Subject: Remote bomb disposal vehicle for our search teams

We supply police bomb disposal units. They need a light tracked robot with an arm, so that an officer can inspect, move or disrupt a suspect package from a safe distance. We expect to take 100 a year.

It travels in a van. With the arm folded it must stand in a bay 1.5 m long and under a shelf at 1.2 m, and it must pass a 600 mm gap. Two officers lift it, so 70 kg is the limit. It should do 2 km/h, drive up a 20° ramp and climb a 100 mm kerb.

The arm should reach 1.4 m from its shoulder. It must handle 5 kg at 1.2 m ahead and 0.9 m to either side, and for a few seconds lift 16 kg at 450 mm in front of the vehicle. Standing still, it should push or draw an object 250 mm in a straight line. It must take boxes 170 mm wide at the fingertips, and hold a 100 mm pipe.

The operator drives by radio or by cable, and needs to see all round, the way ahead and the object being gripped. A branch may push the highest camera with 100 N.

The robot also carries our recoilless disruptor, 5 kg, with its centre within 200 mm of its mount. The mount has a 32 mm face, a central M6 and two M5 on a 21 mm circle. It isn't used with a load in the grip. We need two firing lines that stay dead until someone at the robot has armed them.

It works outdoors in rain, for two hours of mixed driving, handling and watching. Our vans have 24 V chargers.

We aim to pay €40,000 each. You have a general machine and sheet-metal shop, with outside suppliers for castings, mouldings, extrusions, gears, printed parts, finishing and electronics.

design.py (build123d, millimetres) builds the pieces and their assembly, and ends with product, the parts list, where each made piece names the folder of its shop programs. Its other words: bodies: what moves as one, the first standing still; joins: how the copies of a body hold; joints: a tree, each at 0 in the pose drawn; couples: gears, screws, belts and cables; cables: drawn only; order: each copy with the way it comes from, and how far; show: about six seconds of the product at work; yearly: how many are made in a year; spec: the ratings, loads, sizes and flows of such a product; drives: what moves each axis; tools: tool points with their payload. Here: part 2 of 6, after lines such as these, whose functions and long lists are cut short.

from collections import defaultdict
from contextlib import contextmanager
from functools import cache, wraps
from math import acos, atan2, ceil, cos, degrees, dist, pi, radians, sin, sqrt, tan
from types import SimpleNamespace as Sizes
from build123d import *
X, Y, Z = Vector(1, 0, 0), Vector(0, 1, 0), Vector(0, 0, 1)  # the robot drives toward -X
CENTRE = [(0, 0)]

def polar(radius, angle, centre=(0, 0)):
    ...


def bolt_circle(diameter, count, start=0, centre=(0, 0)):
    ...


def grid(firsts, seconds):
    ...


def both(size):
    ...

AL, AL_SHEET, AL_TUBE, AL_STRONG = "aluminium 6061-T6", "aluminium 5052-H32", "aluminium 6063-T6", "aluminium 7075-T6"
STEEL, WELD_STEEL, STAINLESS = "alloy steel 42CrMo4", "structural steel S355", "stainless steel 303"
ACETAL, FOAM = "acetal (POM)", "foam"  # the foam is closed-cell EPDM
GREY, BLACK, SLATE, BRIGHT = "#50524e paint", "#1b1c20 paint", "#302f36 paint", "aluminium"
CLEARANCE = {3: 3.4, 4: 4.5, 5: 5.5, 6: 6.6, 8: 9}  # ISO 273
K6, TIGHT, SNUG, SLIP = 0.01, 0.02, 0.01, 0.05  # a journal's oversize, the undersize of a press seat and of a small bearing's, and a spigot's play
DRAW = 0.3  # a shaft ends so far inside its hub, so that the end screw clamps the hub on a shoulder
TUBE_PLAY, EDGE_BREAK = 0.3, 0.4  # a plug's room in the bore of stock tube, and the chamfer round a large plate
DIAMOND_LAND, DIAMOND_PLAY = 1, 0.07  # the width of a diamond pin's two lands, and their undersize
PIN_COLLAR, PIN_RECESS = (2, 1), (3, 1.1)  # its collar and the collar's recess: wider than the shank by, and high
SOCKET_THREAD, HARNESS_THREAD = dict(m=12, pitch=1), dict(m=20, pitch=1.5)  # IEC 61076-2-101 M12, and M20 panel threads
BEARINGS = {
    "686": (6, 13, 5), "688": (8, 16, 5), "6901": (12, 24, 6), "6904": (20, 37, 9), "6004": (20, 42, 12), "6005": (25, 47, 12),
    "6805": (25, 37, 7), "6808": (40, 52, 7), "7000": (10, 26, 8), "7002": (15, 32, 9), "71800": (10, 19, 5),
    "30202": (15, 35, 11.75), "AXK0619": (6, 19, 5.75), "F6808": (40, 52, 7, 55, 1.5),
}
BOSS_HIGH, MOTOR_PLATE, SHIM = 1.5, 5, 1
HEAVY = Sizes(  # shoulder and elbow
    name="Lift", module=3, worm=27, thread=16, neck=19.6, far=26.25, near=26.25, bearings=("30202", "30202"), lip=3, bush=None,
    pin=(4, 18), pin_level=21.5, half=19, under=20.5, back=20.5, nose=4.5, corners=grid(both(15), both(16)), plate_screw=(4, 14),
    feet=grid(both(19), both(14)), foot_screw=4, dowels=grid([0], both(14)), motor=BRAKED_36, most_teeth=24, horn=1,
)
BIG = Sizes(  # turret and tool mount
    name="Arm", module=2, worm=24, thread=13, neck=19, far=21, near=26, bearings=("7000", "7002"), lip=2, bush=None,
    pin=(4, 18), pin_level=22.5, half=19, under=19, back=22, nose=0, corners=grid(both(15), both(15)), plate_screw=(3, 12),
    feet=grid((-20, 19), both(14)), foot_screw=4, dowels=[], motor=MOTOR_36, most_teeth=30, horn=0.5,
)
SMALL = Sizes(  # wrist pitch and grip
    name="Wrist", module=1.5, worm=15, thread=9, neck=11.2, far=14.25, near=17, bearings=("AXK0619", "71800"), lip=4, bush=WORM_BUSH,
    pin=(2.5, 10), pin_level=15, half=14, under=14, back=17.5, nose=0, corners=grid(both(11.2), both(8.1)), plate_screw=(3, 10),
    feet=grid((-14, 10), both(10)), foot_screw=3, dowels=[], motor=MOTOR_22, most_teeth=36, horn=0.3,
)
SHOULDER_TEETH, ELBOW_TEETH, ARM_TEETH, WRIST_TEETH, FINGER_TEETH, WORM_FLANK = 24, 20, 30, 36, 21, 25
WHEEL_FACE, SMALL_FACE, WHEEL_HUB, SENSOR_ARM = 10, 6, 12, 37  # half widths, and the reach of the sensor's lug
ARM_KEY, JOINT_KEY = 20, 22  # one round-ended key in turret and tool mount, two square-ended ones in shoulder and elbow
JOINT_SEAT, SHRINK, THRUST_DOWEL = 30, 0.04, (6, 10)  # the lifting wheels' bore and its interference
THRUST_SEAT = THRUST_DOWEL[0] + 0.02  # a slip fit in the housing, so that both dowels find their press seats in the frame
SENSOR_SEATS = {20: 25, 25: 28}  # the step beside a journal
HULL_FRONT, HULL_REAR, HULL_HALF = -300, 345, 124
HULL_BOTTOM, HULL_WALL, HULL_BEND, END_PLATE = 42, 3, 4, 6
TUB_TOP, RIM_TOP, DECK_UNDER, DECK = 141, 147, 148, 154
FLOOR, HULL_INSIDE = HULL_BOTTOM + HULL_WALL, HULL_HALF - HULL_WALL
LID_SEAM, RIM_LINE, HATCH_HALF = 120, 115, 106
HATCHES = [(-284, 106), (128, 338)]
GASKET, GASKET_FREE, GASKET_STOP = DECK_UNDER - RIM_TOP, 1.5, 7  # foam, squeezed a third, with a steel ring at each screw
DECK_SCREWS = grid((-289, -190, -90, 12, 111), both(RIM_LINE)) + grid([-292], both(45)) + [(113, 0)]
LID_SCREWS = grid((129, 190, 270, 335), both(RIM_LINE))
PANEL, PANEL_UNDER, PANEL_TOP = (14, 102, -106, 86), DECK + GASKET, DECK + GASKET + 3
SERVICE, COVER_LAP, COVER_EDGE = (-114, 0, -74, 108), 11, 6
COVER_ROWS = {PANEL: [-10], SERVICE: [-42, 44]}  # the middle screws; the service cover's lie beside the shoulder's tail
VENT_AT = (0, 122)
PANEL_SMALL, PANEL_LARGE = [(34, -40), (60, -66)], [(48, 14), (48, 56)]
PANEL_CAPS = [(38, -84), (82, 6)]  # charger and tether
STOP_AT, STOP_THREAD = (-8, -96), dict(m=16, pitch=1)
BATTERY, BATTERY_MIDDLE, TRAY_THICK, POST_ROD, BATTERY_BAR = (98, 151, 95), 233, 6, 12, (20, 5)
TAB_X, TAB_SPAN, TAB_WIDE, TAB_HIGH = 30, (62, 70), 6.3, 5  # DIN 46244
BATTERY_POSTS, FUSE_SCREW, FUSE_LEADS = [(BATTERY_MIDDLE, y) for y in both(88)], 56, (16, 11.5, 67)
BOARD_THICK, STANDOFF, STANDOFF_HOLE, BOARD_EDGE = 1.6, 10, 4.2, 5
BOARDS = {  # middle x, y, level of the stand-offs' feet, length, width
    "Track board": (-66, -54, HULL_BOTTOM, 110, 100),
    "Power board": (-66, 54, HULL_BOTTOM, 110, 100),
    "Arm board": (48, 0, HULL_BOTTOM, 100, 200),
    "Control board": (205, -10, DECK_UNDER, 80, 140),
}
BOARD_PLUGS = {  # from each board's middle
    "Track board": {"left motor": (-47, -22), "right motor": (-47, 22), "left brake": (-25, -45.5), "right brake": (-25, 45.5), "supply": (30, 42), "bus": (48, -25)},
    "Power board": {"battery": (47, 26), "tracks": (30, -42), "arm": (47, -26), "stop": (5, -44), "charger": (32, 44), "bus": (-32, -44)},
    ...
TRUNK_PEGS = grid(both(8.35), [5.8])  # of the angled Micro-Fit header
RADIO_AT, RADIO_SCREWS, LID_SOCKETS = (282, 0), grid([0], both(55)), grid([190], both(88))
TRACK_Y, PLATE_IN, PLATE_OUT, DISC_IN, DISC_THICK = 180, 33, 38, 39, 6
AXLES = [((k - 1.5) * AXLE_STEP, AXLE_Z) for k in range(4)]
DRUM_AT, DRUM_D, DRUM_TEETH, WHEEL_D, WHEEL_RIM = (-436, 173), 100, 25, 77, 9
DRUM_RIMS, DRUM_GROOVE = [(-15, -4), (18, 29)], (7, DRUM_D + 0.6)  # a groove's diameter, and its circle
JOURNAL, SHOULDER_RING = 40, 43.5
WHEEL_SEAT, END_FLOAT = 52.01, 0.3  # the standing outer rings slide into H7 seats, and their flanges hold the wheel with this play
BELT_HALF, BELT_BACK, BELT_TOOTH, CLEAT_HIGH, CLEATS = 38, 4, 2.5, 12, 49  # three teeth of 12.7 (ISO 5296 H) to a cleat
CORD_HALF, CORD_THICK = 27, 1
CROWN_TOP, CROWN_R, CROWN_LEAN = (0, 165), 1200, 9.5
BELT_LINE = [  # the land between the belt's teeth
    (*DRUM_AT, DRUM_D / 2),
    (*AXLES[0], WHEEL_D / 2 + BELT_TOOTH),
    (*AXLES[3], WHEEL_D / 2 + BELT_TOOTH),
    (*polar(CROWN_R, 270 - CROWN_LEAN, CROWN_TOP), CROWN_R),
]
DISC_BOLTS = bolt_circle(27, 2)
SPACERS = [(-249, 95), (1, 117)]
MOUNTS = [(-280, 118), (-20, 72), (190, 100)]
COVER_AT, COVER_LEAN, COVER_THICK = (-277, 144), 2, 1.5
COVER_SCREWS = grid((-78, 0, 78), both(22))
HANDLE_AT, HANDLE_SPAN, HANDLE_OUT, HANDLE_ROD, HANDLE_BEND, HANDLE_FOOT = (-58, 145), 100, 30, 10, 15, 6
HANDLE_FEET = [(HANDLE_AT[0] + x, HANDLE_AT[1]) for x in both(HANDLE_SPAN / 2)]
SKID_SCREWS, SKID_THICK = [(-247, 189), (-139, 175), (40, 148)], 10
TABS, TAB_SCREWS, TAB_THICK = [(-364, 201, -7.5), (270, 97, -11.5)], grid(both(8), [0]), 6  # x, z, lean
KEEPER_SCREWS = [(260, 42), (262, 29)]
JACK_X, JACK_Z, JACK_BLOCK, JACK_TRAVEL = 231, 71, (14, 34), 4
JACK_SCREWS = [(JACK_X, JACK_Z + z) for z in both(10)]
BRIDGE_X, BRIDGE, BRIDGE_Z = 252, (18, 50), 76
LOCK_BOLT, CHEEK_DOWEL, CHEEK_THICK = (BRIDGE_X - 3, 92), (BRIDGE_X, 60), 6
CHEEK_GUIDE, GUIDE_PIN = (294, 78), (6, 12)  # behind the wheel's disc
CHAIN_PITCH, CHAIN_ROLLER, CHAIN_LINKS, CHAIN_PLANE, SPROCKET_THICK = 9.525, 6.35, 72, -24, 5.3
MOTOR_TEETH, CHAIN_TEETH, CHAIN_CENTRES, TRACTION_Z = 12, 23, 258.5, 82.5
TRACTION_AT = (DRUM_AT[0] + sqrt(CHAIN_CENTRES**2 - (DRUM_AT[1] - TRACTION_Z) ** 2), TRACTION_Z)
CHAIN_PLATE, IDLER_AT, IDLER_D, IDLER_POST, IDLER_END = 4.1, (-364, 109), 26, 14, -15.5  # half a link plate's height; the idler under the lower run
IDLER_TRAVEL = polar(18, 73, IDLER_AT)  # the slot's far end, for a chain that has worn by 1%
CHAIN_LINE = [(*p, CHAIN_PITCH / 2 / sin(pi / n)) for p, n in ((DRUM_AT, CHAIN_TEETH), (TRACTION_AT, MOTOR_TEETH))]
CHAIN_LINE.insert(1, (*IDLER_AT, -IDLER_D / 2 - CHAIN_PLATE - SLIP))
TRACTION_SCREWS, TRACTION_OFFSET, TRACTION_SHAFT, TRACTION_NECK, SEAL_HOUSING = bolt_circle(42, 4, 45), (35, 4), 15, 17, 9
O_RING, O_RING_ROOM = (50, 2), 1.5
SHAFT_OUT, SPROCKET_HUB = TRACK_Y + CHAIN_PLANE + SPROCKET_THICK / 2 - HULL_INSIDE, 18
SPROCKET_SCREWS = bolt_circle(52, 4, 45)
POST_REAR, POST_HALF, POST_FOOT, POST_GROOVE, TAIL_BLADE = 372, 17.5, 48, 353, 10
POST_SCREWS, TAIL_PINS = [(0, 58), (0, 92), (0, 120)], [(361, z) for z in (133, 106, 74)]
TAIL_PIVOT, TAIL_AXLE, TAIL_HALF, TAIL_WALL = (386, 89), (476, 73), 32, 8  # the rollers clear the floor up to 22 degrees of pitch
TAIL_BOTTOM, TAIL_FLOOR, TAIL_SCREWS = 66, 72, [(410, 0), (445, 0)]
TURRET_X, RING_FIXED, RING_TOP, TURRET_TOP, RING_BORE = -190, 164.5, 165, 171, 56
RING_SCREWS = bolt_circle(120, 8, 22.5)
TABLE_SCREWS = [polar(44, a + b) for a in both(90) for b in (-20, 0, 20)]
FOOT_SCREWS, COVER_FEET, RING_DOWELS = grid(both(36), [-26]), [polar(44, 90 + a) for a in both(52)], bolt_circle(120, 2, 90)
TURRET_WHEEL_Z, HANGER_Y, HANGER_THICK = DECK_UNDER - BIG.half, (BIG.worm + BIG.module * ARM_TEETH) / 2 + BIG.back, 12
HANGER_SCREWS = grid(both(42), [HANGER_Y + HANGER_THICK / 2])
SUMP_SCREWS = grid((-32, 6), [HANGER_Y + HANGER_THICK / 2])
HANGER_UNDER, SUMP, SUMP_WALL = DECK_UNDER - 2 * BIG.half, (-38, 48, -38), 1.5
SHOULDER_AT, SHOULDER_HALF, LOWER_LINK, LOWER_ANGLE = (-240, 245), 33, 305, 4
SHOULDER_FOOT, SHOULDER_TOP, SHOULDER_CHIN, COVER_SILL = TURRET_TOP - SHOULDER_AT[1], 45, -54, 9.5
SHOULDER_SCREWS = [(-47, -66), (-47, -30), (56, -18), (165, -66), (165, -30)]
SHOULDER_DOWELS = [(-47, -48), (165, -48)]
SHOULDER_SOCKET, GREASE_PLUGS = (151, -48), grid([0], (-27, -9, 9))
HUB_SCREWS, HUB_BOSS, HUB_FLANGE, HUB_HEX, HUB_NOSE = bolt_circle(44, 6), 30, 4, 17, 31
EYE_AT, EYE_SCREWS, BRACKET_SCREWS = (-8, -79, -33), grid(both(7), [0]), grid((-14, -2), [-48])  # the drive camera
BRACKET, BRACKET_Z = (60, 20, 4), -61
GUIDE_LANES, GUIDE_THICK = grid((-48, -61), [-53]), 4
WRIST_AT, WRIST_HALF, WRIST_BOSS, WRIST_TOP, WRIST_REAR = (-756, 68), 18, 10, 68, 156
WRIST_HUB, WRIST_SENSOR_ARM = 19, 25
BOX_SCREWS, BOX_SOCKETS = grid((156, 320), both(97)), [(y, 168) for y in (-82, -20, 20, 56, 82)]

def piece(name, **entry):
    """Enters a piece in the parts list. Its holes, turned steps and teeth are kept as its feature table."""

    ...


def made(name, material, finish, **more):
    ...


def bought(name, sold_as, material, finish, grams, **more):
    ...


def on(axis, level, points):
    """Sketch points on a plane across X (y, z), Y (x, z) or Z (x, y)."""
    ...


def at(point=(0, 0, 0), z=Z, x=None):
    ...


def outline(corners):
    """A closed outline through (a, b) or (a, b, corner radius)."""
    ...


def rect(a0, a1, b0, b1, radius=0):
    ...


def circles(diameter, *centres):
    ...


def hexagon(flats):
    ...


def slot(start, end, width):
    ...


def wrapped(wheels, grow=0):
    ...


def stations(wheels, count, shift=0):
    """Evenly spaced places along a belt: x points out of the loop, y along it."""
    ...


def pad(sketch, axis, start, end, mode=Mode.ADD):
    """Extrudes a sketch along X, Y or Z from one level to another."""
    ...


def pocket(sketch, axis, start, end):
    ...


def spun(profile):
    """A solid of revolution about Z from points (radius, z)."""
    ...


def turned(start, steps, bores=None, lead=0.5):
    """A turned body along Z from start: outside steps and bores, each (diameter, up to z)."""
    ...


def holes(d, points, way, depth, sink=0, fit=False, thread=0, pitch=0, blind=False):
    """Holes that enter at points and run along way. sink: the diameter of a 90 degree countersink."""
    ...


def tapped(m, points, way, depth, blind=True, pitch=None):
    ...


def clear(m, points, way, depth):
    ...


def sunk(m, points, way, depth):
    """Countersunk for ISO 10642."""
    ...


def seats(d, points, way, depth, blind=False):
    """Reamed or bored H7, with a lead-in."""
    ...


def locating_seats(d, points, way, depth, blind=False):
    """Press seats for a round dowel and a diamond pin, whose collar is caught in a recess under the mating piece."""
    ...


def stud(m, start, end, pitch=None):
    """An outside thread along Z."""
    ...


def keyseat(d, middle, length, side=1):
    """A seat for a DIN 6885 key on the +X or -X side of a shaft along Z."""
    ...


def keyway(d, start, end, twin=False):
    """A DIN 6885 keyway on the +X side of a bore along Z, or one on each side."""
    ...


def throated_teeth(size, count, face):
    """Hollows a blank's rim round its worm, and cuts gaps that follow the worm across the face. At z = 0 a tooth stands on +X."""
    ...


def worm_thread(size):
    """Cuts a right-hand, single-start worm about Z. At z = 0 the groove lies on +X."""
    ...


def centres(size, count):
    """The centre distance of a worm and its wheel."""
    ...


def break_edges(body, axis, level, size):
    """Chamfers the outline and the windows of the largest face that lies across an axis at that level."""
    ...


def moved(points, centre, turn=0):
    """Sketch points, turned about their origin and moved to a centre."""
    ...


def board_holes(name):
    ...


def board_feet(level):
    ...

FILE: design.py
@made("Hull tub", AL_SHEET, GREY)
def make_hull_tub():
    # Floor and side walls, bent from one sheet
    with BuildPart() as body:
        outer = [(HULL_INSIDE, TUB_TOP), (HULL_HALF, TUB_TOP), (HULL_HALF, HULL_BOTTOM, HULL_BEND + HULL_WALL)]
        half = [(HULL_INSIDE, FLOOR, HULL_BEND), *outer]
        pad(outline(half + [(-y, *rest) for y, *rest in half[::-1]]), X, HULL_FRONT, HULL_REAR)
        for side in both(1):
            holes(26, on(Y, side * HULL_HALF, [TRACTION_AT]), Y * -side, HULL_WALL)
            clear(5, on(Y, side * HULL_HALF, moved(TRACTION_SCREWS, TRACTION_AT)), Y * -side, HULL_WALL)
            clear(6, on(Y, side * HULL_HALF, MOUNTS), Y * -side, HULL_WALL)
        holes(STANDOFF_HOLE, on(Z, HULL_BOTTOM, board_feet(HULL_BOTTOM)), Z, HULL_WALL)
        clear(5, on(Z, FLOOR, BATTERY_POSTS), -Z, HULL_WALL)
    return body.part


def end_plate_outline():
    return outline([(-HULL_INSIDE, TUB_TOP), (-HULL_INSIDE, FLOOR, HULL_BEND), (HULL_INSIDE, FLOOR, HULL_BEND), (HULL_INSIDE, TUB_TOP)])


@made("Bow plate", AL_SHEET, GREY)
def make_bow_plate():
    # Closes the tub between the tracks
    with BuildPart() as body:
        pad(end_plate_outline(), X, 0, HULL_WALL)
        tapped(points=on(X, 0, [VENT_AT]), way=X, depth=HULL_WALL, blind=False, **SOCKET_THREAD)
    return body.part


@bought("Vent", "membrane vent M12 x 1 with O-ring, IP67", "PA6", "black plastic", 2)
def make_vent():
    # Lets the batteries' gas out of the hull
    with BuildPart() as body:
        pad(hexagon(16), Z, 0, 3)
        pad(circles(15), Z, 3, 6)
        stud(start=-6, end=0, **SOCKET_THREAD)
    return body.part


@made("Stern plate", AL_SHEET, GREY)
def make_stern_plate():
    with BuildPart() as body:
        pad(end_plate_outline(), X, -END_PLATE, 0)
        clear(6, on(X, 0, POST_SCREWS), -X, END_PLATE)
    return body.part


def rim_outline():
    return rect(HULL_FRONT, HULL_REAR, *both(HULL_HALF), 2) - [rect(*ends, *both(HATCH_HALF), 6) for ends in HATCHES]


@made("Hull rim", AL_SHEET, GREY)
def make_hull_rim():
    # Stiffens the tub, and has the threads for deck and lid
    with BuildPart() as body:
        pad(rim_outline(), Z, TUB_TOP, RIM_TOP)
        tapped(4, on(Z, RIM_TOP, DECK_SCREWS + LID_SCREWS), -Z, RIM_TOP - TUB_TOP, blind=False)
    return body.part


def gasket(plan, screws):
    with BuildPart() as body:
        pad(plan - circles(GASKET_STOP + 0.2, *screws), Z, *both(GASKET_FREE / 2))
    return body.part


def cover_screws(cover):
    front, rear, near, far = cover
    return grid((front + COVER_EDGE, rear - COVER_EDGE), (near + COVER_EDGE, *COVER_ROWS[cover], far - COVER_EDGE))


def cover_opening(cover):
    """The hole in the deck under a cover, with a lug at each middle screw."""
    front, rear, near, far = cover
    return rect(front + COVER_LAP, rear - COVER_LAP, near + COVER_LAP, far - COVER_LAP, 6) - circles(16, *[p for p in cover_screws(cover) if p[1] in COVER_ROWS[cover]])


@made("Deck gasket", FOAM, "black rubber")
def make_deck_gasket():
    return gasket(rim_outline(), DECK_SCREWS + LID_SCREWS)


@made("Panel gasket", FOAM, "black rubber")
def make_panel_gasket():
    return gasket(rect(*PANEL, 3) - cover_opening(PANEL), cover_screws(PANEL))


@made("Service gasket", FOAM, "black rubber")
def make_service_gasket():
    return gasket(rect(*SERVICE, 3) - cover_opening(SERVICE), cover_screws(SERVICE))


@made("Deck", AL, GREY)
def make_deck():
    thick, turret = DECK - DECK_UNDER, (TURRET_X, 0)
    with BuildPart() as body:
        pad(rect(HULL_FRONT, LID_SEAM - 0.25, *both(HULL_HALF), 2), Z, DECK_UNDER, DECK)
        break_edges(body, Z, DECK, EDGE_BREAK)
        clear(4, on(Z, DECK, DECK_SCREWS), -Z, thick)
        for cover in (PANEL, SERVICE):
            pocket(cover_opening(cover), Z, DECK_UNDER, DECK)
            tapped(4, on(Z, DECK, cover_screws(cover)), -Z, thick, blind=False)
        tapped(5, on(Z, DECK, moved(RING_SCREWS, turret)), -Z, thick, blind=False)
        tapped(points=on(Z, DECK, [STOP_AT]), way=-Z, depth=thick, blind=False, **STOP_THREAD)
        seats(35, on(Z, DECK, [turret]), -Z, thick)
        locating_seats(5, on(Z, DECK, moved(RING_DOWELS, turret)), -Z, thick)
        sunk(3, on(Z, DECK, [(TURRET_X + SENSOR_ARM, 0)]), -Z, thick)
        sunk(5, on(Z, DECK, moved(HANGER_SCREWS, turret)), -Z, thick)
    return body.part


@made("Battery lid", AL, GREY)
def make_battery_lid():
    # Two plugs under it part it from the hull
    thick = DECK - DECK_UNDER
    with BuildPart() as body:
        pad(rect(LID_SEAM + 0.25, HULL_REAR, *both(HULL_HALF), 2), Z, DECK_UNDER, DECK)
        clear(4, on(Z, DECK, LID_SCREWS), -Z, thick)
        sunk(4, on(Z, DECK_UNDER, BOX_SCREWS), Z, thick)
        holes(STANDOFF_HOLE, on(Z, DECK, board_feet(DECK_UNDER)), -Z, thick)
        tapped(4, on(Z, DECK, moved(RADIO_SCREWS, RADIO_AT)), -Z, thick, blind=False)
        tapped(points=on(Z, DECK_UNDER, LID_SOCKETS), way=Z, depth=thick, blind=False, **SOCKET_THREAD)
    return body.part


@made("Connector panel", AL, BRIGHT)
def make_connector_panel():
    thick = PANEL_TOP - PANEL_UNDER
    with BuildPart() as body:
        pad(rect(*PANEL, 3), Z, PANEL_UNDER, PANEL_TOP)
        clear(4, on(Z, PANEL_TOP, cover_screws(PANEL)), -Z, thick)
        tapped(points=on(Z, PANEL_TOP, PANEL_SMALL + PANEL_CAPS), way=-Z, depth=thick, blind=False, **SOCKET_THREAD)
        tapped(points=on(Z, PANEL_TOP, PANEL_LARGE), way=-Z, depth=thick, blind=False, **HARNESS_THREAD)
    return body.part


@made("Service cover", AL, GREY)
def make_service_cover():
    # Opens the way to the main fuse and the boards' plugs, with the arm left on
    with BuildPart() as body:
        pad(rect(*SERVICE, 3), Z, PANEL_UNDER, PANEL_TOP)
        clear(4, on(Z, PANEL_TOP, cover_screws(SERVICE)), -Z, PANEL_TOP - PANEL_UNDER)
    return body.part


@bought("Stop switch", "latching push switch 16 mm, black knob, IP67, 24 V 3 A, normally closed", "PA6", "black plastic", 25)
def make_stop_switch():
    with BuildPart() as body:
        turned(0, [(22, 12), (19, 15), (22, 26)], lead=1)
        stud(start=-8, end=0, **STOP_THREAD)
        pad(circles(14), Z, -28, -8)
    return body.part


@bought("Battery", "sealed lead-acid battery 12 V 12 Ah, 151 x 98 x 95", "lead and ABS", "black plastic", 3500)
def make_battery():
    with BuildPart() as body:
        pad(rect(*both(BATTERY[0] / 2), *both(BATTERY[1] / 2), 3), Z, 0, BATTERY[2])
        for x in both(TAB_X):
            pad(rect(x - TAB_WIDE / 2, x + TAB_WIDE / 2, *TAB_SPAN), Z, BATTERY[2], BATTERY[2] + TAB_HIGH)
    return body.part


@bought("Battery clip", "push-on spring clip for a 6.3 tab, fully insulated", "PA6", "#e8c820 plastic", 1)
def make_battery_clip():
    # Leaves no live metal bare under the lid
    front, rear = TAB_SPAN
    with BuildPart() as body:
        pad(rect(*both(TAB_WIDE / 2 + 1.5), front - 1.5, rear + 4, 1), Z, 0, TAB_HIGH + 1.2)
        pocket(rect(*both(TAB_WIDE / 2), front, rear + 4), Z, 0, TAB_HIGH)
    return body.part


@made("Battery tray", ACETAL, "black plastic")
def make_battery_tray():
    # Locates both batteries on the floor
    with BuildPart() as body:
        pad(rect(*both(BATTERY[0] + 6), *both(100), 6) - rect(*both(BATTERY[0] + 0.3), *both(BATTERY[1] / 2 + 0.3), 3), Z, 0, TRAY_THICK)
        clear(5, on(Z, 0, moved(BATTERY_POSTS, (-BATTERY_MIDDLE, 0))), Z, TRAY_THICK)
    return body.part


@made("Battery post", AL, BRIGHT)
def make_battery_post():
    # Clamps the tray, and carries the bar and the fuse
    with BuildPart() as body:
        pad(circles(POST_ROD), Z, TRAY_THICK, BATTERY[2])
        tapped(5, [(0, 0, TRAY_THICK)], Z, 12)
        tapped(5, [(0, 0, BATTERY[2])], -Z, 12)
        tapped(4, [(0, POST_ROD / 2, FUSE_SCREW)], -Y, POST_ROD, blind=False)
    return body.part


@bought("Battery fuse", "in-line blade fuse holder with lug and fuse, 32 V 40 A", "PA6", "black plastic", 18)
def make_battery_fuse():
    # In the link between the two batteries
    half, middle, level = FUSE_LEADS
    with BuildPart() as body:
        pad(rect(*both(half), level - 5, level + 24, 3), Y, POST_ROD / 2, 2 * middle - POST_ROD / 2)
        pad(slot((0, FUSE_SCREW), (0, level), 12), Y, POST_ROD / 2, POST_ROD / 2 + 2)
        clear(4, [(0, POST_ROD / 2, FUSE_SCREW)], Y, 2)
    return body.part


@made("Battery bar", ACETAL, "black plastic")
def make_battery_bar():
    # Holds both batteries down; it insulates, as it lies between two terminals
    wide, thick = BATTERY_BAR
    with BuildPart() as body:
        pad(rect(*both(wide / 2), *both(98), 4), Z, 0, thick)
        clear(5, on(Z, 0, moved(BATTERY_POSTS, (-BATTERY_MIDDLE, 0))), Z, thick)
    return body.part


def bare_board(name, pegs=()):
    # Four layers, on stand-offs
    *_, length, width = BOARDS[name]
    with BuildPart() as body:
        pad(rect(*both(length / 2), *both(width / 2)), Z, 0, BOARD_THICK)
        holes(3.2, on(Z, 0, board_holes(name)), Z, BOARD_THICK)
        if pegs:
            holes(3, on(Z, 0, pegs), Z, BOARD_THICK)
    return body.part


@made("Track board", "FR4", "green plastic")
def make_track_board():
    return bare_board("Track board")


@made("Power board", "FR4", "green plastic")
def make_power_board():
    return bare_board("Power board")


@made("Arm board", "FR4", "green plastic")
def make_arm_board():
    return bare_board("Arm board")


@made("Control board", "FR4", "green plastic")
def make_control_board():
    return bare_board("Control board", moved(TRUNK_PEGS, BOARD_PLUGS["Control board"]["trunk"]))


# ---------------------------------------------------------------- Traction drive

TRACTION = "parallel-shaft gear motor 24 V 180 W, 17:1, 226 rpm, 6.5 N m, spring brake and encoder"


@bought("Traction motor", TRACTION, "steel and aluminium", "grey zinc steel", 2100)
def make_traction_motor():
    # The motor lies off the shaft, so that left and right nest in the hull
    with BuildPart() as body:
        pad(wrapped([(0, 0, 27), (*TRACTION_OFFSET, 27)]), Z, -42, 0)
        for d, start, end in ((58, -127, -42), (54, -147, -127), (40, -157, -147)):  # motor, brake, encoder
            pad(circles(d, TRACTION_OFFSET), Z, start, end)
        pad(circles(25.7), Z, 0, 2.5)
        pocket(circles(TRACTION_NECK + 0.1), Z, -30, 2.5)
        tapped(5, on(Z, 0, TRACTION_SCREWS), -Z, 10)
    return body.part


@bought("Traction motor shaft", TRACTION, "steel C45", "steel", 85)
def make_traction_motor_shaft():
    # The end screw clamps the sprocket on its shoulder
    with BuildPart() as body:
        turned(-30, [(TRACTION_NECK, SHAFT_OUT - SPROCKET_HUB), (TRACTION_SHAFT, SHAFT_OUT - DRAW)], lead=0.2)
        keyseat(TRACTION_SHAFT, SHAFT_OUT - SPROCKET_HUB / 2, 14)
        tapped(6, [(0, 0, SHAFT_OUT - DRAW)], -Z, 12)
    return body.part


@made("Seal housing", AL, BRIGHT)
def make_seal_housing():
    # Holds the lip seal outside the hull's wall; an O-ring lies in its step, round the screws
    with BuildPart() as body:
        turned(0, [(O_RING[0] + 0.4, O_RING_ROOM), (57, SEAL_HOUSING)], [(28, 7), (TRACTION_NECK + 2, SEAL_HOUSING)], lead=0.3)
        clear(5, on(Z, SEAL_HOUSING, TRACTION_SCREWS), -Z, SEAL_HOUSING)
    return body.part


def sprocket_outline(count):
    """ISO 606 06B teeth, with a gap on +X."""
    radius, seat = CHAIN_PITCH / 2 / sin(pi / count), CHAIN_ROLLER / 2 + 0.2
    gap = wrapped([(radius, 0, seat), (radius + 6, 0, seat + 2.4)])
    return circles(2 * radius + 5) - [Rot(0, 0, 360 * k / count) * gap for k in range(count)]


@bought("Motor sprocket", "sprocket 06B-1, 12 teeth, bore 15, keyway 5", "steel C45", "blackened steel", 80)
def make_motor_sprocket():
    with BuildPart() as body:
        pad(sprocket_outline(MOTOR_TEETH), Z, -SPROCKET_THICK, 0)
        pad(circles(25), Z, -SPROCKET_HUB, 0)
        pocket(circles(TRACTION_SHAFT), Z, -SPROCKET_HUB, 0)
        keyway(TRACTION_SHAFT, -SPROCKET_HUB, 0)
    return body.part


@bought("Chain wheel", "plate sprocket 06B-1, 23 teeth, bore 44, four holes", "steel C45", "blackened steel", 85)
def make_chain_wheel():
    with BuildPart() as body:
        pad(sprocket_outline(CHAIN_TEETH) - circles(SHOULDER_RING + 0.1), Z, *both(SPROCKET_THICK / 2))
        clear(4, on(Z, SPROCKET_THICK / 2, SPROCKET_SCREWS), -Z, SPROCKET_THICK)
    return body.part


def heading(place):
    return degrees(atan2(place.x_axis.direction.Y, place.x_axis.direction.X))


DRUM_TURN = heading(stations(BELT_LINE, 1)[0])
ROLLERS = stations(CHAIN_LINE, CHAIN_LINKS, (DRUM_TURN - heading(stations(CHAIN_LINE, 1)[0])) * CHAIN_TEETH / 360)
SPROCKET_TURN = heading(max(ROLLERS, key=lambda place: dist(tuple(place.position)[:2], DRUM_AT)))


@bought("Chain", "roller chain 06B-1, simplex, 72 pitches", "steel", "blackened steel", 280)
def make_chain():
    with BuildPart() as body:
        for side in both(1):
            pad(wrapped(CHAIN_LINE, CHAIN_PLATE) - wrapped(CHAIN_LINE, -CHAIN_PLATE), Z, side * 2.9, side * 5.4)
        with Locations(*ROLLERS):
            Cylinder(CHAIN_ROLLER / 2, 6)
            Cylinder(1.6, 13.5)
    return body.part


@made("Idler post", STAINLESS, "stainless steel")
def make_idler_post():
    # A bolt clamps it in the inner plate's slot, where it takes up the chain's slack
    with BuildPart() as body:
        turned(-PLATE_IN, [(IDLER_POST - 0.1, IDLER_END), (20, IDLER_END + 2)], lead=0.3)
        tapped(6, [Z * -PLATE_IN], Z, IDLER_END + 2 + PLATE_IN, blind=False)
    return body.part


@made("Idler roller", ACETAL, "black plastic")
def make_idler_roller():
    # Turns on its post, under the chain's plates
    with BuildPart() as body:
        turned(0.2 - PLATE_IN, [(IDLER_D, IDLER_END - 0.2)], [(IDLER_POST, IDLER_END - 0.2)])
    return body.part


# ---------------------------------------------------------------- Track units


def cord_outline():
    return wrapped(BELT_LINE, CORD_THICK) - wrapped(BELT_LINE)


@bought("Belt cord", f"endless ply of dipped aramid cord, {2 * CORD_HALF} x {CORD_THICK}", "aramid", "#454543 rubber", 120)
def make_belt_cord():
    # Lies on the mould's core, on the belt's pitch line, and carries its pull
    with BuildPart() as body:
        pad(cord_outline(), Z, *both(CORD_HALF))
    return body.part


@made("Track belt", "rubber NR", "#454543 rubber")
def make_track_belt():
    # Teeth inside; outside, bar cleats alternate with pairs of edge studs
    with BuildPart() as tooth:
        pad(outline([(0.5, -3), (-BELT_TOOTH, -1.4), (-BELT_TOOTH, 1.4), (0.5, 3)]), Z, *both(BELT_HALF))
    with BuildPart() as cleat:
        pad(outline([(BELT_BACK - 1, -7), (BELT_BACK + CLEAT_HIGH, -3), (BELT_BACK + CLEAT_HIGH, 3), (BELT_BACK - 1, 7)]), Z, *both(25))
        for z in (-13, 0, 13):
            pocket(rect(BELT_BACK + CLEAT_HIGH - 5, 20, *both(8)), Z, z - 2, z + 2)
    edge_stud = Solid.make_cone(6.5, 4.5, 10, Plane.YZ.offset(BELT_BACK - 1))
    with BuildPart() as body:
        pad(wrapped(BELT_LINE, BELT_BACK) - wrapped(BELT_LINE), Z, *both(BELT_HALF))
        add([place * tooth.part for place in stations(BELT_LINE, 3 * CLEATS)])
        pocket(cord_outline(), Z, *both(CORD_HALF))
        add([place * cleat.part for place in stations(BELT_LINE, CLEATS)], clean=False)
        add([place * Pos(0, 0, z) * edge_stud for place in stations(BELT_LINE, CLEATS, 0.5) for z in both(BELT_HALF - 7)], clean=False)
    return body.part


def side_plate(body):
    """The wedge that inner and outer plates share, with the holes that both have."""
    thick, (first, *_, last) = PLATE_OUT - PLATE_IN, AXLES
    pad(wrapped([(*DRUM_AT, 45), (*first, 36), (*last, 36), (*BELT_LINE[3][:2], CROWN_R - 5)]), Y, 0, thick)
    # Beside the chain the edge stays within 10 of the belt's teeth, which keeps fingers out
    pocket(outline([(first[0] + 24, 15), (first[0] + 40, 28, 8), (AXLES[1][0] - 40, 28, 8), (AXLES[1][0] - 34, 15)]), Y, 0, thick)
    for (start, _), end in zip(AXLES[1:], (AXLES[2][0], last[0] - 36)):
        pocket(outline([(start + 24, 15), (start + 40, 41, 8), ((start + end) / 2, 52, 160), (end - 40, 41, 8), (end - 34, 15)]), Y, 0, thick)
    pocket(outline([(-465, 131), (-445, 129, 10), (-372, 61, 10), (-371, 41)]), Y, 0, thick)
    pocket(rect(JACK_X - 33, JACK_X - 9, 57, 96, 5), Y, 0, thick)
    for level in (0, thick):
        break_edges(body, Y, level, EDGE_BREAK)
    pocket(slot(*moved(grid(both(JACK_TRAVEL), [0]), last), JOURNAL + 3), Y, 0, thick)
    pocket(slot(*moved(grid(both(JACK_TRAVEL), [0]), CHEEK_GUIDE), GUIDE_PIN[0] + 0.2), Y, 0, thick)
    pocket(slot(*moved(grid(both(JACK_TRAVEL), [0]), LOCK_BOLT), CLEARANCE[6]), Y, 0, thick)
    seats(WHEEL_SEAT, on(Y, 0, [DRUM_AT, *AXLES[:3]]), Y, thick)
    clear(6, on(Y, 0, SPACERS), Y, thick)
    clear(4, on(Y, 0, SKID_SCREWS + JACK_SCREWS), Y, thick)
    holes(8, on(Y, 0, [(JACK_X, JACK_Z)]), Y, thick)
    tapped(4, on(Y, 0, [p for *place, lean in TABS for p in moved(TAB_SCREWS, place, lean)]), Y, thick, blind=False)
    return thick


@made("Outer plate", AL, GREY)
def make_outer_plate():
    with BuildPart() as body:
        thick = side_plate(body)
        pocket(slot(*moved(grid(both(62), [0]), COVER_AT, COVER_LEAN), 30), Y, 0, thick)
        tapped(3, on(Y, 0, moved(COVER_SCREWS, COVER_AT, COVER_LEAN)), Y, thick, blind=False)
        tapped(4, on(Y, 0, KEEPER_SCREWS), Y, thick, blind=False)
        clear(5, on(Y, 0, HANDLE_FEET), Y, thick)
        tapped(5, on(Y, 0, [HANDLE_AT]), Y, thick, blind=False)
    return body.part


@made("Inner plate", AL, GREY)
def make_inner_plate():
    with BuildPart() as body:
        thick = side_plate(body)
        pocket(circles(48, TRACTION_AT) + slot(IDLER_AT, IDLER_TRAVEL, CLEARANCE[6]), Y, 0, thick)
        for window in (rect(-90, -40, 112, 148, 15), rect(25, 160, 98, 114, 7)):
            pocket(window, Y, 0, thick)
        clear(6, on(Y, 0, MOUNTS), Y, thick)
    return body.part


@made("Chain cover", AL_SHEET, GREY)
def make_chain_cover():
    with BuildPart() as body:
        pad(outline([(-85, -28, 4), (87, -28, 10), (99, 0, 45), (87, 28, 10), (-85, 28, 4)]), Z, 0, COVER_THICK)
        clear(3, on(Z, 0, COVER_SCREWS), Z, COVER_THICK)
    return body.part

def disc_threads():
    for side in both(1):
        tapped(6, on(Z, side * DISC_IN, DISC_BOLTS), Z * -side, 12)


def spool(shoulder, inner_rim):
    """A wheel with two rims and a live journal at each end."""
    steps = [(JOURNAL + K6, -shoulder), (SHOULDER_RING, inner_rim), (WHEEL_D, inner_rim + WHEEL_RIM), (32, shoulder - 2 - WHEEL_RIM)]
    steps += [(WHEEL_D, shoulder - 2), (SHOULDER_RING, shoulder), (JOURNAL + K6, DISC_IN)]
    with BuildPart() as body:
        turned(-DISC_IN, steps, [(16, DISC_IN)])
        disc_threads()
    return body.part


BEARING_IN = PLATE_IN - BEARINGS["F6808"][4] - END_FLOAT / 2


@made("Road wheel", AL, SLATE)
def make_road_wheel():
    # The inner rim is set in, like the drum's, so that the chain can sag beside it
    return spool(BEARING_IN, DRUM_RIMS[0][0])


@made("Rear wheel", AL, SLATE)
def make_rear_wheel():
    shoulder = BEARING_IN - CHEEK_THICK
    return spool(shoulder, 2 - shoulder)


@made("Drive drum", AL, SLATE)
def make_drive_drum():
    # Two grooved rims drive the belt's teeth
    seat = CHAIN_PLANE + SPROCKET_THICK / 2
    inner, outer = DRUM_RIMS
    steps = [(JOURNAL + K6, -BEARING_IN), (SHOULDER_RING, seat), (60, inner[0]), (DRUM_D, inner[1]), (36, outer[0])]
    with BuildPart() as body:
        turned(-DISC_IN, [*steps, (DRUM_D, outer[1]), (SHOULDER_RING, BEARING_IN), (JOURNAL + K6, DISC_IN)], [(16, DISC_IN)])
        pocket(circles(DRUM_GROOVE[0], *bolt_circle(DRUM_GROOVE[1], DRUM_TEETH)), Z, inner[0], outer[1])
        tapped(4, on(Z, seat, SPROCKET_SCREWS), Z, 9)
        disc_threads()
    return body.part


def flange_disc(diameter, count):
    with BuildPart() as body:
        turned(0, [(diameter, DISC_THICK)], lead=1)
        holes(12, on(Z, DISC_THICK, bolt_circle(diameter - 26, count, 8)), -Z, DISC_THICK)
        clear(6, on(Z, DISC_THICK, DISC_BOLTS), -Z, DISC_THICK)
    return body.part


@made("Wheel disc", AL, SLATE)
def make_wheel_disc():
    return flange_disc(98, 11)


@made("Drum disc", AL, BLACK)
def make_drum_disc():
    return flange_disc(122, 14)


@made("Tyre hub", "stainless steel 304", "stainless steel")
def make_tyre_hub():
    """The bayonet plate that takes an optional road tyre."""
    with BuildPart() as body:
        with BuildSketch():
            Circle(30)
            for middle in both(90):
                SlotArc(Edge.make_three_point_arc(*(polar(22, middle + a) for a in (-28, 0, 28))), 7, mode=Mode.SUBTRACT)
            with Locations(*[polar(31, a + b) for a in (0, 180) for b in both(36)]):
                Circle(4, mode=Mode.SUBTRACT)
        extrude(amount=4)
        clear(6, on(Z, 0, DISC_BOLTS), Z, 4)
    return body.part


@made("Frame spacer", AL, BRIGHT)
def make_frame_spacer():
    # Holds the side plates apart
    with BuildPart() as body:
        turned(-PLATE_IN, [(12, PLATE_IN)])
        for side in both(1):
            tapped(6, [Z * side * PLATE_IN], Z * -side, 13)
    return body.part


@made("Track standoff", AL, GREY)
def make_track_standoff():
    # Between hull and inner plate
    high = TRACK_Y - PLATE_OUT - HULL_HALF
    with BuildPart() as body:
        turned(0, [(28, high)])
        tapped(6, [Z * high], -Z, high, blind=False)
    return body.part


@made("Skid strip", ACETAL, "black plastic")
def make_skid_strip():
    # Carries the belt's crowned top run
    with BuildPart() as body:
        pad((wrapped(BELT_LINE, -BELT_TOOTH - 0.1) - wrapped(BELT_LINE, -BELT_TOOTH - 13)) & rect(-340, 200, 95, 230), Y, 0, SKID_THICK)
        tapped(4, on(Y, 0, SKID_SCREWS), Y, SKID_THICK, blind=False)
    return body.part


@made("Guide tab", ACETAL, "#2e2b36 plastic")
def make_guide_tab():
    with BuildPart() as body:
        pad(outline([(-15, -7, 2), (15, -7, 2), (15, 31, 6), (0, 38, 20), (-15, 31, 6)]), Z, 0, TAB_THICK)
        sunk(4, on(Z, TAB_THICK, TAB_SCREWS), -Z, TAB_THICK)
    return body.part


@made("Belt keeper", AL, GREY)
def make_belt_keeper():
    with BuildPart() as body:
        pad(outline([(254, 10, 2), (286, 10, 2), (286, 23, 2), (273, 36, 8), (267, 49, 3), (254, 49, 2)]), Y, 0, 3)
        clear(4, on(Y, 0, KEEPER_SCREWS), Y, 3)
    return body.part


@made("Tension cheek", AL, BRIGHT)
def make_tension_cheek():
    # Carries a bearing of the rear wheel; the lock bolt and a pin guide it in two slots of the side plate
    x, z = AXLES[3]
    with BuildPart() as body:
        front = BRIDGE_X - BRIDGE[0] / 2
        pad(outline([(front, 50, 2), (x - 45, 50, 8), (x - 22, z - 33, 10), (x + 33, z - 33, 32), (x + 33, z + 30, 30), (front, 102, 2)]), Y, 0, CHEEK_THICK)
        seats(WHEEL_SEAT, on(Y, 0, [AXLES[3]]), Y, CHEEK_THICK)
        clear(6, on(Y, 0, [LOCK_BOLT]), Y, CHEEK_THICK)
        seats(5, on(Y, 0, [CHEEK_DOWEL]), Y, CHEEK_THICK)
        seats(GUIDE_PIN[0] - TIGHT, on(Y, 0, [CHEEK_GUIDE]), Y, CHEEK_THICK)
    return body.part


@made("Tension bridge", AL, BRIGHT)
def make_tension_bridge():
    # Joins the cheeks; the jack screw pushes it back, and the lock bolts clamp it
    half = PLATE_IN - CHEEK_THICK
    with BuildPart() as body:
        pad(Pos(BRIDGE_X, BRIDGE_Z) * rect(*both(BRIDGE[0] / 2), *both(BRIDGE[1] / 2)), Y, -half, half)
        for side in both(1):
            tapped(6, on(Y, side * half, [LOCK_BOLT]), Y * -side, 12)
            seats(5 - TIGHT, on(Y, side * half, [CHEEK_DOWEL]), Y * -side, 11, blind=True)
    return body.part


@made("Jack block", AL, BRIGHT)
def make_jack_block():
    # The jack screw's nut, between the side plates
    with BuildPart() as body:
        pad(Pos(JACK_X, JACK_Z) * rect(*both(JACK_BLOCK[0] / 2), *both(JACK_BLOCK[1] / 2)), Y, *both(PLATE_IN))
        tapped(8, [(JACK_X - JACK_BLOCK[0] / 2, 0, JACK_Z)], X, JACK_BLOCK[0], blind=False)
        for side in both(1):
            tapped(4, on(Y, side * PLATE_IN, JACK_SCREWS), Y * -side, 12)
    return body.part


@made("Handle", "stainless steel 304", "stainless steel")
def make_handle():
    left, right = both(HANDLE_SPAN / 2)
    with BuildPart() as body:
        with BuildLine(Plane.XZ):
            FilletPolyline((left, 0), (left, HANDLE_OUT), (right, HANDLE_OUT), (right, 0), radius=HANDLE_BEND)
        with BuildSketch():
            with Locations((left, 0)):
                Circle(HANDLE_ROD / 2)
        sweep()
        tapped(5, [(left, 0, 0), (right, 0, 0)], Z, 11)
    return body.part


@cache
def dowel(d, length, hardened=False):
    """A pin that only locates is soft; one that drives, or that a wheel runs on, is hardened."""
    name, sold_as = f"Dowel {d}x{length}", f"hardened dowel pin {d} m6 x {length}, 60 HRC, to ISO 8734"
    enter = bought(name, sold_as, "steel", "steel", round(0.0062 * d**2 * length, 1)) if hardened else piece(name, bought=f"ISO2338 {d}x{length}")

    @enter
    def make_dowel():
        with BuildPart() as body:
            turned(0, [(d, length)], lead=0.3)
        return body.part

    return make_dowel


@cache
def diamond_pin(d, length, head):
    """The second pin of a pair. Its head is relieved along X, toward the round dowel, and locates only across that line."""
    across = d - DIAMOND_PLAY

    @bought(f"Diamond pin {d}x{length}", f"diamond locating pin with collar, shank {d} m6, head {across:g} x {head:g}, {length} long", "tool steel O1", "steel", round(0.0055 * d**2 * length, 1))
    def make_diamond_pin():
        # Takes up 0.14 each way in the distance of the two holes
        half = [(DIAMOND_LAND / 2, -d / 2), (0.35 * d, 0), (DIAMOND_LAND / 2, d / 2)]
        with BuildPart() as body:
            turned(0, [(across, head), (d + PIN_COLLAR[0], head + PIN_COLLAR[1]), (d, length)], lead=0.3)
            pocket(circles(d + 1) - outline(half + [(-x, -y) for x, y in half]), Z, 0, head)
        return body.part

    return make_diamond_pin


# ---------------------------------------------------------------- Tail


@made("Tail post", AL, BLACK)
def make_tail_post():
    with BuildPart() as body:
        pad(rect(*both(POST_HALF), POST_FOOT, DECK, 3), X, HULL_REAR, POST_REAR)
        pocket(slot((0, 30), (0, DECK - 10), TAIL_BLADE + 0.3), X, POST_GROOVE, POST_REAR)
        tapped(6, on(X, HULL_REAR, POST_SCREWS), X, POST_GROOVE - HULL_REAR, blind=False)
        holes(6.1, on(Y, -POST_HALF, TAIL_PINS), Y, 2 * POST_HALF)
    return body.part


@made("Tail blade", AL, "#aebbb8 paint")
def make_tail_blade():
    # Three pins hold it in the post's groove, at one height; with them out, the tail comes off
    front = POST_GROOVE + 0.3
    with BuildPart() as body:
        foot, low, high = POST_FOOT + 2, TAIL_FLOOR + 13, TAIL_FLOOR + 28
        corners = [(front, foot, 2), (374, foot, 2), (374, TAIL_FLOOR, 5), (462, TAIL_FLOOR), (462, low, 3), (402, low, 5), (396, high, 5), (375, high, 5), (375, 142, 3), (front, 142, 2)]
        pad(outline(corners), Y, *both(TAIL_BLADE / 2))
        holes(6.8, on(Y, -TAIL_BLADE / 2, TAIL_PINS), Y, TAIL_BLADE)
        clear(6, on(Y, -TAIL_BLADE / 2, [TAIL_PIVOT]), Y, TAIL_BLADE)
        tapped(5, on(Z, TAIL_FLOOR, TAIL_SCREWS), Z, 13, blind=False)
    return body.part


@made("Tail arm", AL, BLACK)
def make_tail_arm():
    (px, pz), (ax, az) = TAIL_PIVOT, TAIL_AXLE
    with BuildPart() as body:
        corners = [(px - 11, pz - 10, 6), (px + 4, TAIL_BOTTOM, 5), (ax + 10, TAIL_BOTTOM, 5), (ax + 10, TAIL_FLOOR + 13, 10), (px + 16, TAIL_FLOOR + 13, 7), (px + 9, pz + 11, 9), (px - 11, pz + 11, 10)]
        pad(outline(corners), Y, *both(TAIL_HALF))
        pocket(rect(px - 25, ax - 10, *both(TAIL_HALF - TAIL_WALL), 6.5), Z, TAIL_FLOOR, TAIL_FLOOR + 40)
        sunk(5, on(Z, TAIL_BOTTOM, TAIL_SCREWS), Z, TAIL_FLOOR - TAIL_BOTTOM)
        for side in both(1):
            clear(6, on(Y, side * TAIL_HALF, [TAIL_PIVOT]), Y * -side, TAIL_WALL)
            tapped(6, on(Y, side * TAIL_HALF, [TAIL_AXLE]), Y * -side, 12)
    return body.part


@made("Tail buffer", ACETAL, "#b9c9c6 plastic")
def make_tail_buffer():
    with BuildPart() as body:
        turned(TAIL_BLADE / 2, [(26, TAIL_HALF - TAIL_WALL)], [(6.5, TAIL_HALF - TAIL_WALL)], lead=1)
    return body.part


@made("Tail roller", ACETAL, "black plastic")
def make_tail_roller():
    with BuildPart() as body:
        turned(0.2, [(30, 12)], [(8.1, 7.8), (14, 12)], lead=1)
    return body.part


@bought("Shoulder screw", "shoulder screw ISO 7379 8 x 8, M6", "steel", "stainless steel", 10)
def make_shoulder_screw():
    with BuildPart() as body:
        turned(0, [(8, 8), (13, 13.5)])
        stud(6, -11, 0)
        pocket(hexagon(4), Z, 10, 13.5)
    return body.part


@piece("Lock nut", bought="ISO7040 M6")
def make_lock_nut():
    with BuildPart() as body:
        pad(hexagon(10), Z, 0, 5.2)
        pad(circles(8.8), Z, 5.2, 7)
        pocket(circles(6), Z, 0, 7)
    return body.part


# ---------------------------------------------------------------- Worm cartridges


def frame_ends(size):
    """Where a worm frame begins and ends along its worm."""
    far, near = (BEARINGS[code] for code in size.bearings)
    return -size.far - far[2] - size.lip, size.near + near[2] + SHIM


def worm_frame(size):
    # Both of the worm's bearings go in from the motor's end, and grease through the back
    (start, end), (far, near), (m, length) = frame_ends(size), (BEARINGS[code] for code in size.bearings), size.plate_screw
    nose = [(start, z, size.nose) if size.nose else (start, z) for z in (size.back, -size.under)]
    with BuildPart() as body:
        wheel = circles(size.module * (size.most_teeth + 3.5), (0, -centres(size, size.most_teeth)))
        pad(outline([*nose, (end, -size.under), (end, size.back)]) - wheel, Y, *both(size.half))
        if far[1] == near[1]:
            seats(near[1] - SNUG, [X * end], -X, end - start - size.lip, blind=True)
        else:
            seats(near[1] - SNUG, [X * end], -X, end - size.near, blind=True)
            holes(near[1] - 2, [X * size.near], -X, size.near + size.far, blind=True)
            holes(far[1] - SNUG, [X * -size.far], -X, far[2], fit=True, blind=True)
        if size.bush:
            seats(size.bush[1] - TIGHT, [X * start], X, size.lip)
        else:
            holes(round(0.8 * far[1]), [X * start], X, size.lip)
            holes(4, [Z * size.back], -Z, size.back - size.worm / 2)
        if size.dowels:
            seats(THRUST_DOWEL[0] - TIGHT, on(Z, size.back, size.dowels), -Z, 6.2, blind=True)
        tapped(m, on(X, end, size.corners), -X, length - MOTOR_PLATE + 0.5)
        tapped(size.foot_screw, on(Z, size.back, size.feet), -Z, 2 * size.foot_screw + 0.5)
    return body.part


def motor_plate(size):
    # Carries the motor, and preloads the bearings through a shim
    with BuildPart() as body:
        pad(rect(*both(size.half - 0.2), 0.2 - size.under, size.back - 0.2, 1), X, 0, MOTOR_PLATE)
        holes(size.motor.boss + 0.5, on(X, 0, CENTRE), X, MOTOR_PLATE)
        sunk(3, on(X, 0, moved(size.motor.screws, (0, 0), 90)), X, MOTOR_PLATE)
        holes(size.plate_screw[0] + 0.2, on(X, 0, size.corners), X, MOTOR_PLATE)
    return body.part


def worm(size):
    # Single start; a cross pin ties it to the motor's shaft
    far, near = (BEARINGS[code] for code in size.bearings)
    start, end = frame_ends(size)[0] + (0.5 if size.bush else size.lip), size.near + near[2]
    steps = [(far[0] + K6, -size.far), (size.neck, -size.thread), (size.worm + 2 * size.module, size.thread), (size.neck, size.near), (near[0] + K6, end)]
    with BuildPart() as body:
        turned(start, steps, lead=0.3)
        seats(size.motor.shaft, [Z * end], -Z, size.motor.out - MOTOR_PLATE, blind=True)
        holes(size.pin[0] - TIGHT, [(size.neck / 2, 0, size.pin_level)], -X, size.neck, fit=True)
        worm_thread(size)
    return body.part


@bought("Thrust dowel", f"hardened pull dowel {THRUST_DOWEL[0]} x {THRUST_DOWEL[1]}, with an M3 thread", "steel", "steel", 2)
def make_thrust_dowel():
    # Takes a lifting worm's thrust from its frame to the housing
    with BuildPart() as body:
        turned(-THRUST_DOWEL[1], [(THRUST_DOWEL[0], 0)], lead=0.3)
        pocket(circles(2.5), Z, -3, 0)
    return body.part


@made("Lift worm frame", AL, BRIGHT)
def make_lift_worm_frame():
    return worm_frame(HEAVY)


@made("Lift motor plate", AL, BRIGHT)
def make_lift_motor_plate():
    return motor_plate(HEAVY)


@made("Lift worm", STEEL, "steel")
def make_lift_worm():
    return worm(HEAVY)


@made("Arm worm frame", AL, BRIGHT)
def make_arm_worm_frame():
    return worm_frame(BIG)


@made("Wrist worm frame", AL, BRIGHT)
def make_wrist_worm_frame():
    return worm_frame(SMALL)


@made("Arm motor plate", AL, BRIGHT)
def make_arm_motor_plate():
    return motor_plate(BIG)


@made("Wrist motor plate", AL, BRIGHT)
def make_wrist_motor_plate():
    return motor_plate(SMALL)


@made("Arm worm", STEEL, "steel")
def make_arm_worm():
    return worm(BIG)


@made("Wrist worm", STEEL, "steel")
def make_wrist_worm():
    return worm(SMALL)


def stock_wheel(name, size, count, bore, grams):
    """Worm wheels come throated from a gear supplier, bored to order; the shop's hob cuts only straight across."""
    sold_as = f"throated worm wheel, CuAl10Ni5Fe4, module {size.module:g}, {count} teeth, for a single-start right-hand worm of {size.worm}, {bore}"
    return bought(name, sold_as, "aluminium bronze", "bronze", grams)


def wheel_blank(size, count, hub, face, half, bore=0):
    turned(-half, [(hub, -face), (size.module * (count + 2) + 2 * size.horn, face), (hub, half)], [(bore, half)], lead=0.3)


def worm_wheel(size, count, bore, hub, face=WHEEL_FACE, half=WHEEL_HUB):
    # Throated, so that the worm bears along a line across each tooth
    with BuildPart() as body:
        wheel_blank(size, count, hub, face, half, bore + 0.02)
        keyway(bore, -half, half)
        throated_teeth(size, count, face)
    return body.part


def lifting_wheel(count):
    # Throated, and shrunk on its shaft over two keys
    with BuildPart() as body:
        wheel_blank(HEAVY, count, 48, WHEEL_FACE, WHEEL_HUB, JOINT_SEAT)
        keyway(JOINT_SEAT, *both(WHEEL_HUB), twin=True)
        throated_teeth(HEAVY, count, WHEEL_FACE)
    return body.part


@stock_wheel("Shoulder worm wheel", HEAVY, SHOULDER_TEETH, "bore 30, two keyways", 560)
def make_shoulder_worm_wheel():
    return lifting_wheel(SHOULDER_TEETH)


@stock_wheel("Elbow worm wheel", HEAVY, ELBOW_TEETH, "bore 30, two keyways", 360)
def make_elbow_worm_wheel():
    return lifting_wheel(ELBOW_TEETH)


@stock_wheel("Arm worm wheel", BIG, ARM_TEETH, "bore 20, keyway", 400)
def make_arm_worm_wheel():
    return worm_wheel(BIG, ARM_TEETH, 20, 30)


@stock_wheel("Wrist worm wheel", SMALL, WRIST_TEETH, "bore 12, keyway", 215)
def make_wrist_worm_wheel():
    return worm_wheel(SMALL, WRIST_TEETH, 12, WRIST_HUB, SMALL_FACE, WRIST_BOSS)


# ---------------------------------------------------------------- Turret and shoulder

SLEWING = "four-point slewing ring bearing 56 x 135 x 11, sealed, bolted and dowelled"


@bought("Slewing ring outer", SLEWING, "bearing steel", "blackened steel", 470)
def make_slewing_ring_outer():
    with BuildPart() as body:
        turned(DECK, [(135, RING_FIXED)], [(100.1, RING_FIXED)])
        clear(5, on(Z, RING_FIXED, RING_SCREWS), -Z, RING_FIXED - DECK)
        seats(5, on(Z, DECK, RING_DOWELS), Z, RING_FIXED - DECK)
    return body.part


@bought("Slewing ring inner", SLEWING, "bearing steel", "blackened steel", 390)
def make_slewing_ring_inner():
    with BuildPart() as body:
        turned(DECK + 1, [(100, RING_TOP)], [(RING_BORE, RING_TOP)])
        tapped(6, on(Z, RING_TOP, TABLE_SCREWS + COVER_FEET), -Z, RING_TOP - 1 - DECK, blind=False)
    return body.part


@made("Turret spindle", AL_STRONG, BLACK)
def make_turret_spindle():
    # The turret's table
    end, thick = TURRET_WHEEL_Z - WHEEL_HUB + DRAW, TURRET_TOP - RING_TOP
    with BuildPart() as body:
        turned(end, [(20 + K6, TURRET_WHEEL_Z + WHEEL_HUB), (SENSOR_SEATS[20] + K6, RING_TOP - 5), (RING_BORE - SLIP, RING_TOP), (106, TURRET_TOP)])
        keyseat(20, TURRET_WHEEL_Z, ARM_KEY)
        tapped(6, [Z * end], Z, 12)
        clear(6, on(Z, RING_TOP, moved(TABLE_SCREWS + COVER_FEET, (0, 0), -90)), Z, thick)
        sunk(6, on(Z, RING_TOP, moved(FOOT_SCREWS, (0, 0), -90)), Z, thick)
    return body.part


@made("Turret hanger", AL, BRIGHT)
def make_turret_hanger():
    # Hangs the turret's cartridge under the deck
    with BuildPart() as body:
        pad(rect(*both(50), HANGER_Y, HANGER_Y + HANGER_THICK), Z, HANGER_UNDER, DECK_UNDER)
        tapped(5, on(Z, DECK_UNDER, HANGER_SCREWS), -Z, 12)
        tapped(3, on(Z, HANGER_UNDER, SUMP_SCREWS), Z, 7)
        sunk(4, on(Y, HANGER_Y + HANGER_THICK, moved(BIG.feet, (0, TURRET_WHEEL_Z))), -Y, HANGER_THICK)
    return body.part


@made("Turret sump", "PA12", "black plastic")
def make_turret_sump():
    # Shuts the turret's worm pair and its grease off from the boards
    (front, rear, near), motor_y, top = SUMP, centres(BIG, ARM_TEETH), DECK_UNDER - 0.3

    def plan(wall, far):
        return outline([(front + wall, far), (front + wall, near + wall, 30 - wall), (rear - wall, near + wall, 30 - wall), (rear - wall, far)])

    with BuildPart() as body:
        pad(plan(0, HANGER_Y + HANGER_THICK), Z, HANGER_UNDER - SUMP_WALL, HANGER_UNDER)
        pad(plan(0, HANGER_Y - 0.3) - plan(SUMP_WALL, HANGER_Y), Z, HANGER_UNDER, top)
        pocket(slot((motor_y, TURRET_WHEEL_Z), (motor_y, DECK), BIG.motor.d + 1) + slot((0, top - 3), (0, DECK), 4), X, rear - 3, rear)
        clear(3, on(Z, HANGER_UNDER, SUMP_SCREWS), -Z, SUMP_WALL)
    return body.part


def shoulder_outline():
    chin = [(-49, -12, 10), (SHOULDER_CHIN, -22, 10), (SHOULDER_CHIN, SHOULDER_FOOT, 3)]
    return outline([(172, SHOULDER_FOOT, 3), (172, -21, 6), (72, -21, 10), (49, -2, 10), (49, SHOULDER_TOP, 38), (-49, SHOULDER_TOP, 38), *chin])


def shoulder_wall(side):
    """The bearing seat that each side of the shoulder has."""
    seats(BEARINGS["6005"][1] - TIGHT, [Y * side * BIG.half], Y * side, BEARINGS["6005"][2], blind=True)
    holes(36, [Y * side * HUB_NOSE], Y * side, SHOULDER_HALF - HUB_NOSE)


def on_table(points):
    """Points of the turret's table, from the shoulder's axis."""
    return moved(points, (TURRET_X - SHOULDER_AT[0], 0))


@made("Shoulder housing", AL, GREY)
def make_shoulder_housing():
    # Worm and motor lie in the low tail, under the wheel
    floor, wheel_room = -centres(HEAVY, SHOULDER_TEETH) - HEAVY.back, 82
    with BuildPart() as body:
        pad(shoulder_outline(), Y, -SHOULDER_HALF, BIG.half)
        break_edges(body, Y, -SHOULDER_HALF, 1.5)
        pocket(rect(frame_ends(HEAVY)[0] - 0.5, 158, floor, -26, 4.2) + circles(wheel_room) + slot((0, 0), (SENSOR_ARM, 0), 13), Y, *both(BIG.half))
        pocket(slot((30, -10), (50, -32), 9), Y, 9, BIG.half)
        shoulder_wall(-1)
        tapped(6, on(Z, SHOULDER_FOOT, on_table(FOOT_SCREWS)), Z, 15)
        sunk(4, on(Z, SHOULDER_FOOT, HEAVY.feet), Z, floor - SHOULDER_FOOT)
        seats(THRUST_SEAT, on(Z, SHOULDER_FOOT, HEAVY.dowels), Z, floor - SHOULDER_FOOT)
        tapped(4, on(Y, BIG.half, SHOULDER_SCREWS), -Y, 8)
        locating_seats(4, on(Y, BIG.half, SHOULDER_DOWELS), -Y, 7, blind=True)
        tapped(4, on(Y, -SHOULDER_HALF, BRACKET_SCREWS), Y, 8)
        tapped(points=on(Y, -SHOULDER_HALF, [SHOULDER_SOCKET]), way=Y, depth=SHOULDER_HALF - BIG.half, blind=False, **SOCKET_THREAD)
        tapped(4, on(Z, SHOULDER_TOP, GREASE_PLUGS), -Z, SHOULDER_TOP - wheel_room / 2 + 0.5)
    return body.part


@made("Shoulder cover", AL, GREY)
def make_shoulder_cover():
    # Its foot screws go down from two recesses, so that it comes off with the turret left on
    thick, sill = SHOULDER_HALF - BIG.half, SHOULDER_FOOT + COVER_SILL
    with BuildPart() as body:
        pad(shoulder_outline(), Y, BIG.half, SHOULDER_HALF)
        break_edges(body, Y, SHOULDER_HALF, 1.5)
        for ends in ((29, 71), (99, 156)):
            pocket(rect(*ends, -69, -28, 8.5), Y, BIG.half, SHOULDER_HALF - 3)
        for x, _ in on_table(COVER_FEET):
            pocket(rect(x - 10, x + 10, sill, -26, 4.2), Y, BIG.half + 2.5, SHOULDER_HALF)
        shoulder_wall(1)
        clear(6, on(Z, SHOULDER_FOOT, on_table(COVER_FEET)), Z, COVER_SILL)
        sunk(4, on(Y, SHOULDER_HALF, SHOULDER_SCREWS), -Y, thick)
        sunk(3, on(Y, SHOULDER_HALF, [(SENSOR_ARM, 0)]), -Y, thick)
        seats(4, on(Y, BIG.half, SHOULDER_DOWELS), Y, 5, blind=True)
    return body.part


@made("Harness guide", ACETAL, "black plastic")
def make_harness_guide():
    # Holds both harnesses to the side of the drive camera's view
    (first, lane), (second, _) = GUIDE_LANES
    rear, far = EYE_AT[0] + 14, EYE_AT[1] - 8
    with BuildPart() as body:
        corners = [(rear, far, 3), (rear, EYE_AT[1] + 8, 3), (first + 20, EYE_AT[1] + 8, 6), (first + 9, lane + 5, 1), (second - 9, lane + 5, 1), (second - 9, lane - 12, 6), (first + 12, far, 6)]
        pad(outline(corners) - [slot(p, (p[0], 0), 11) for p in GUIDE_LANES], Z, BRACKET_Z - GUIDE_THICK, BRACKET_Z)
        clear(4, on(Z, BRACKET_Z, moved(EYE_SCREWS, EYE_AT)), -Z, GUIDE_THICK)
    return body.part


@made("Camera bracket", AL_TUBE, BLACK)
def make_camera_bracket():
    wide, high, wall = BRACKET
    with BuildPart() as body:
        pad(rect(0, wide, 0, wall) + rect(0, wall, 0, high), X, *both(14))
        clear(4, on(Y, 0, moved(BRACKET_SCREWS, (-EYE_AT[0], -BRACKET_Z))), Y, wall)
        clear(4, on(Z, 0, moved(EYE_SCREWS, (0, -EYE_AT[1] - SHOULDER_HALF))), Z, wall)
    return body.part


@bought("Drive camera", "bullet camera 12 V 2 W, IP67, with hood", "aluminium", BLACK, 180)
def make_drive_camera():
    foot = BRACKET_Z + 4 - EYE_AT[2]
    with BuildPart() as body:
        add(at(z=X) * spun([(0, -22), (23, -22), (23, 14), (14, 28), (0, 28)]))
        pad(rect(*both(22), *both(22), 8), X, -36, -22)
        pocket(circles(34), X, -36, -26)
        pad(rect(*both(12), *both(6)), Z, foot, -15)
        tapped(4, on(Z, foot, EYE_SCREWS), Z, 7)
        tapped(points=[X * 28], way=-X, depth=4, **SOCKET_THREAD)
    return body.part
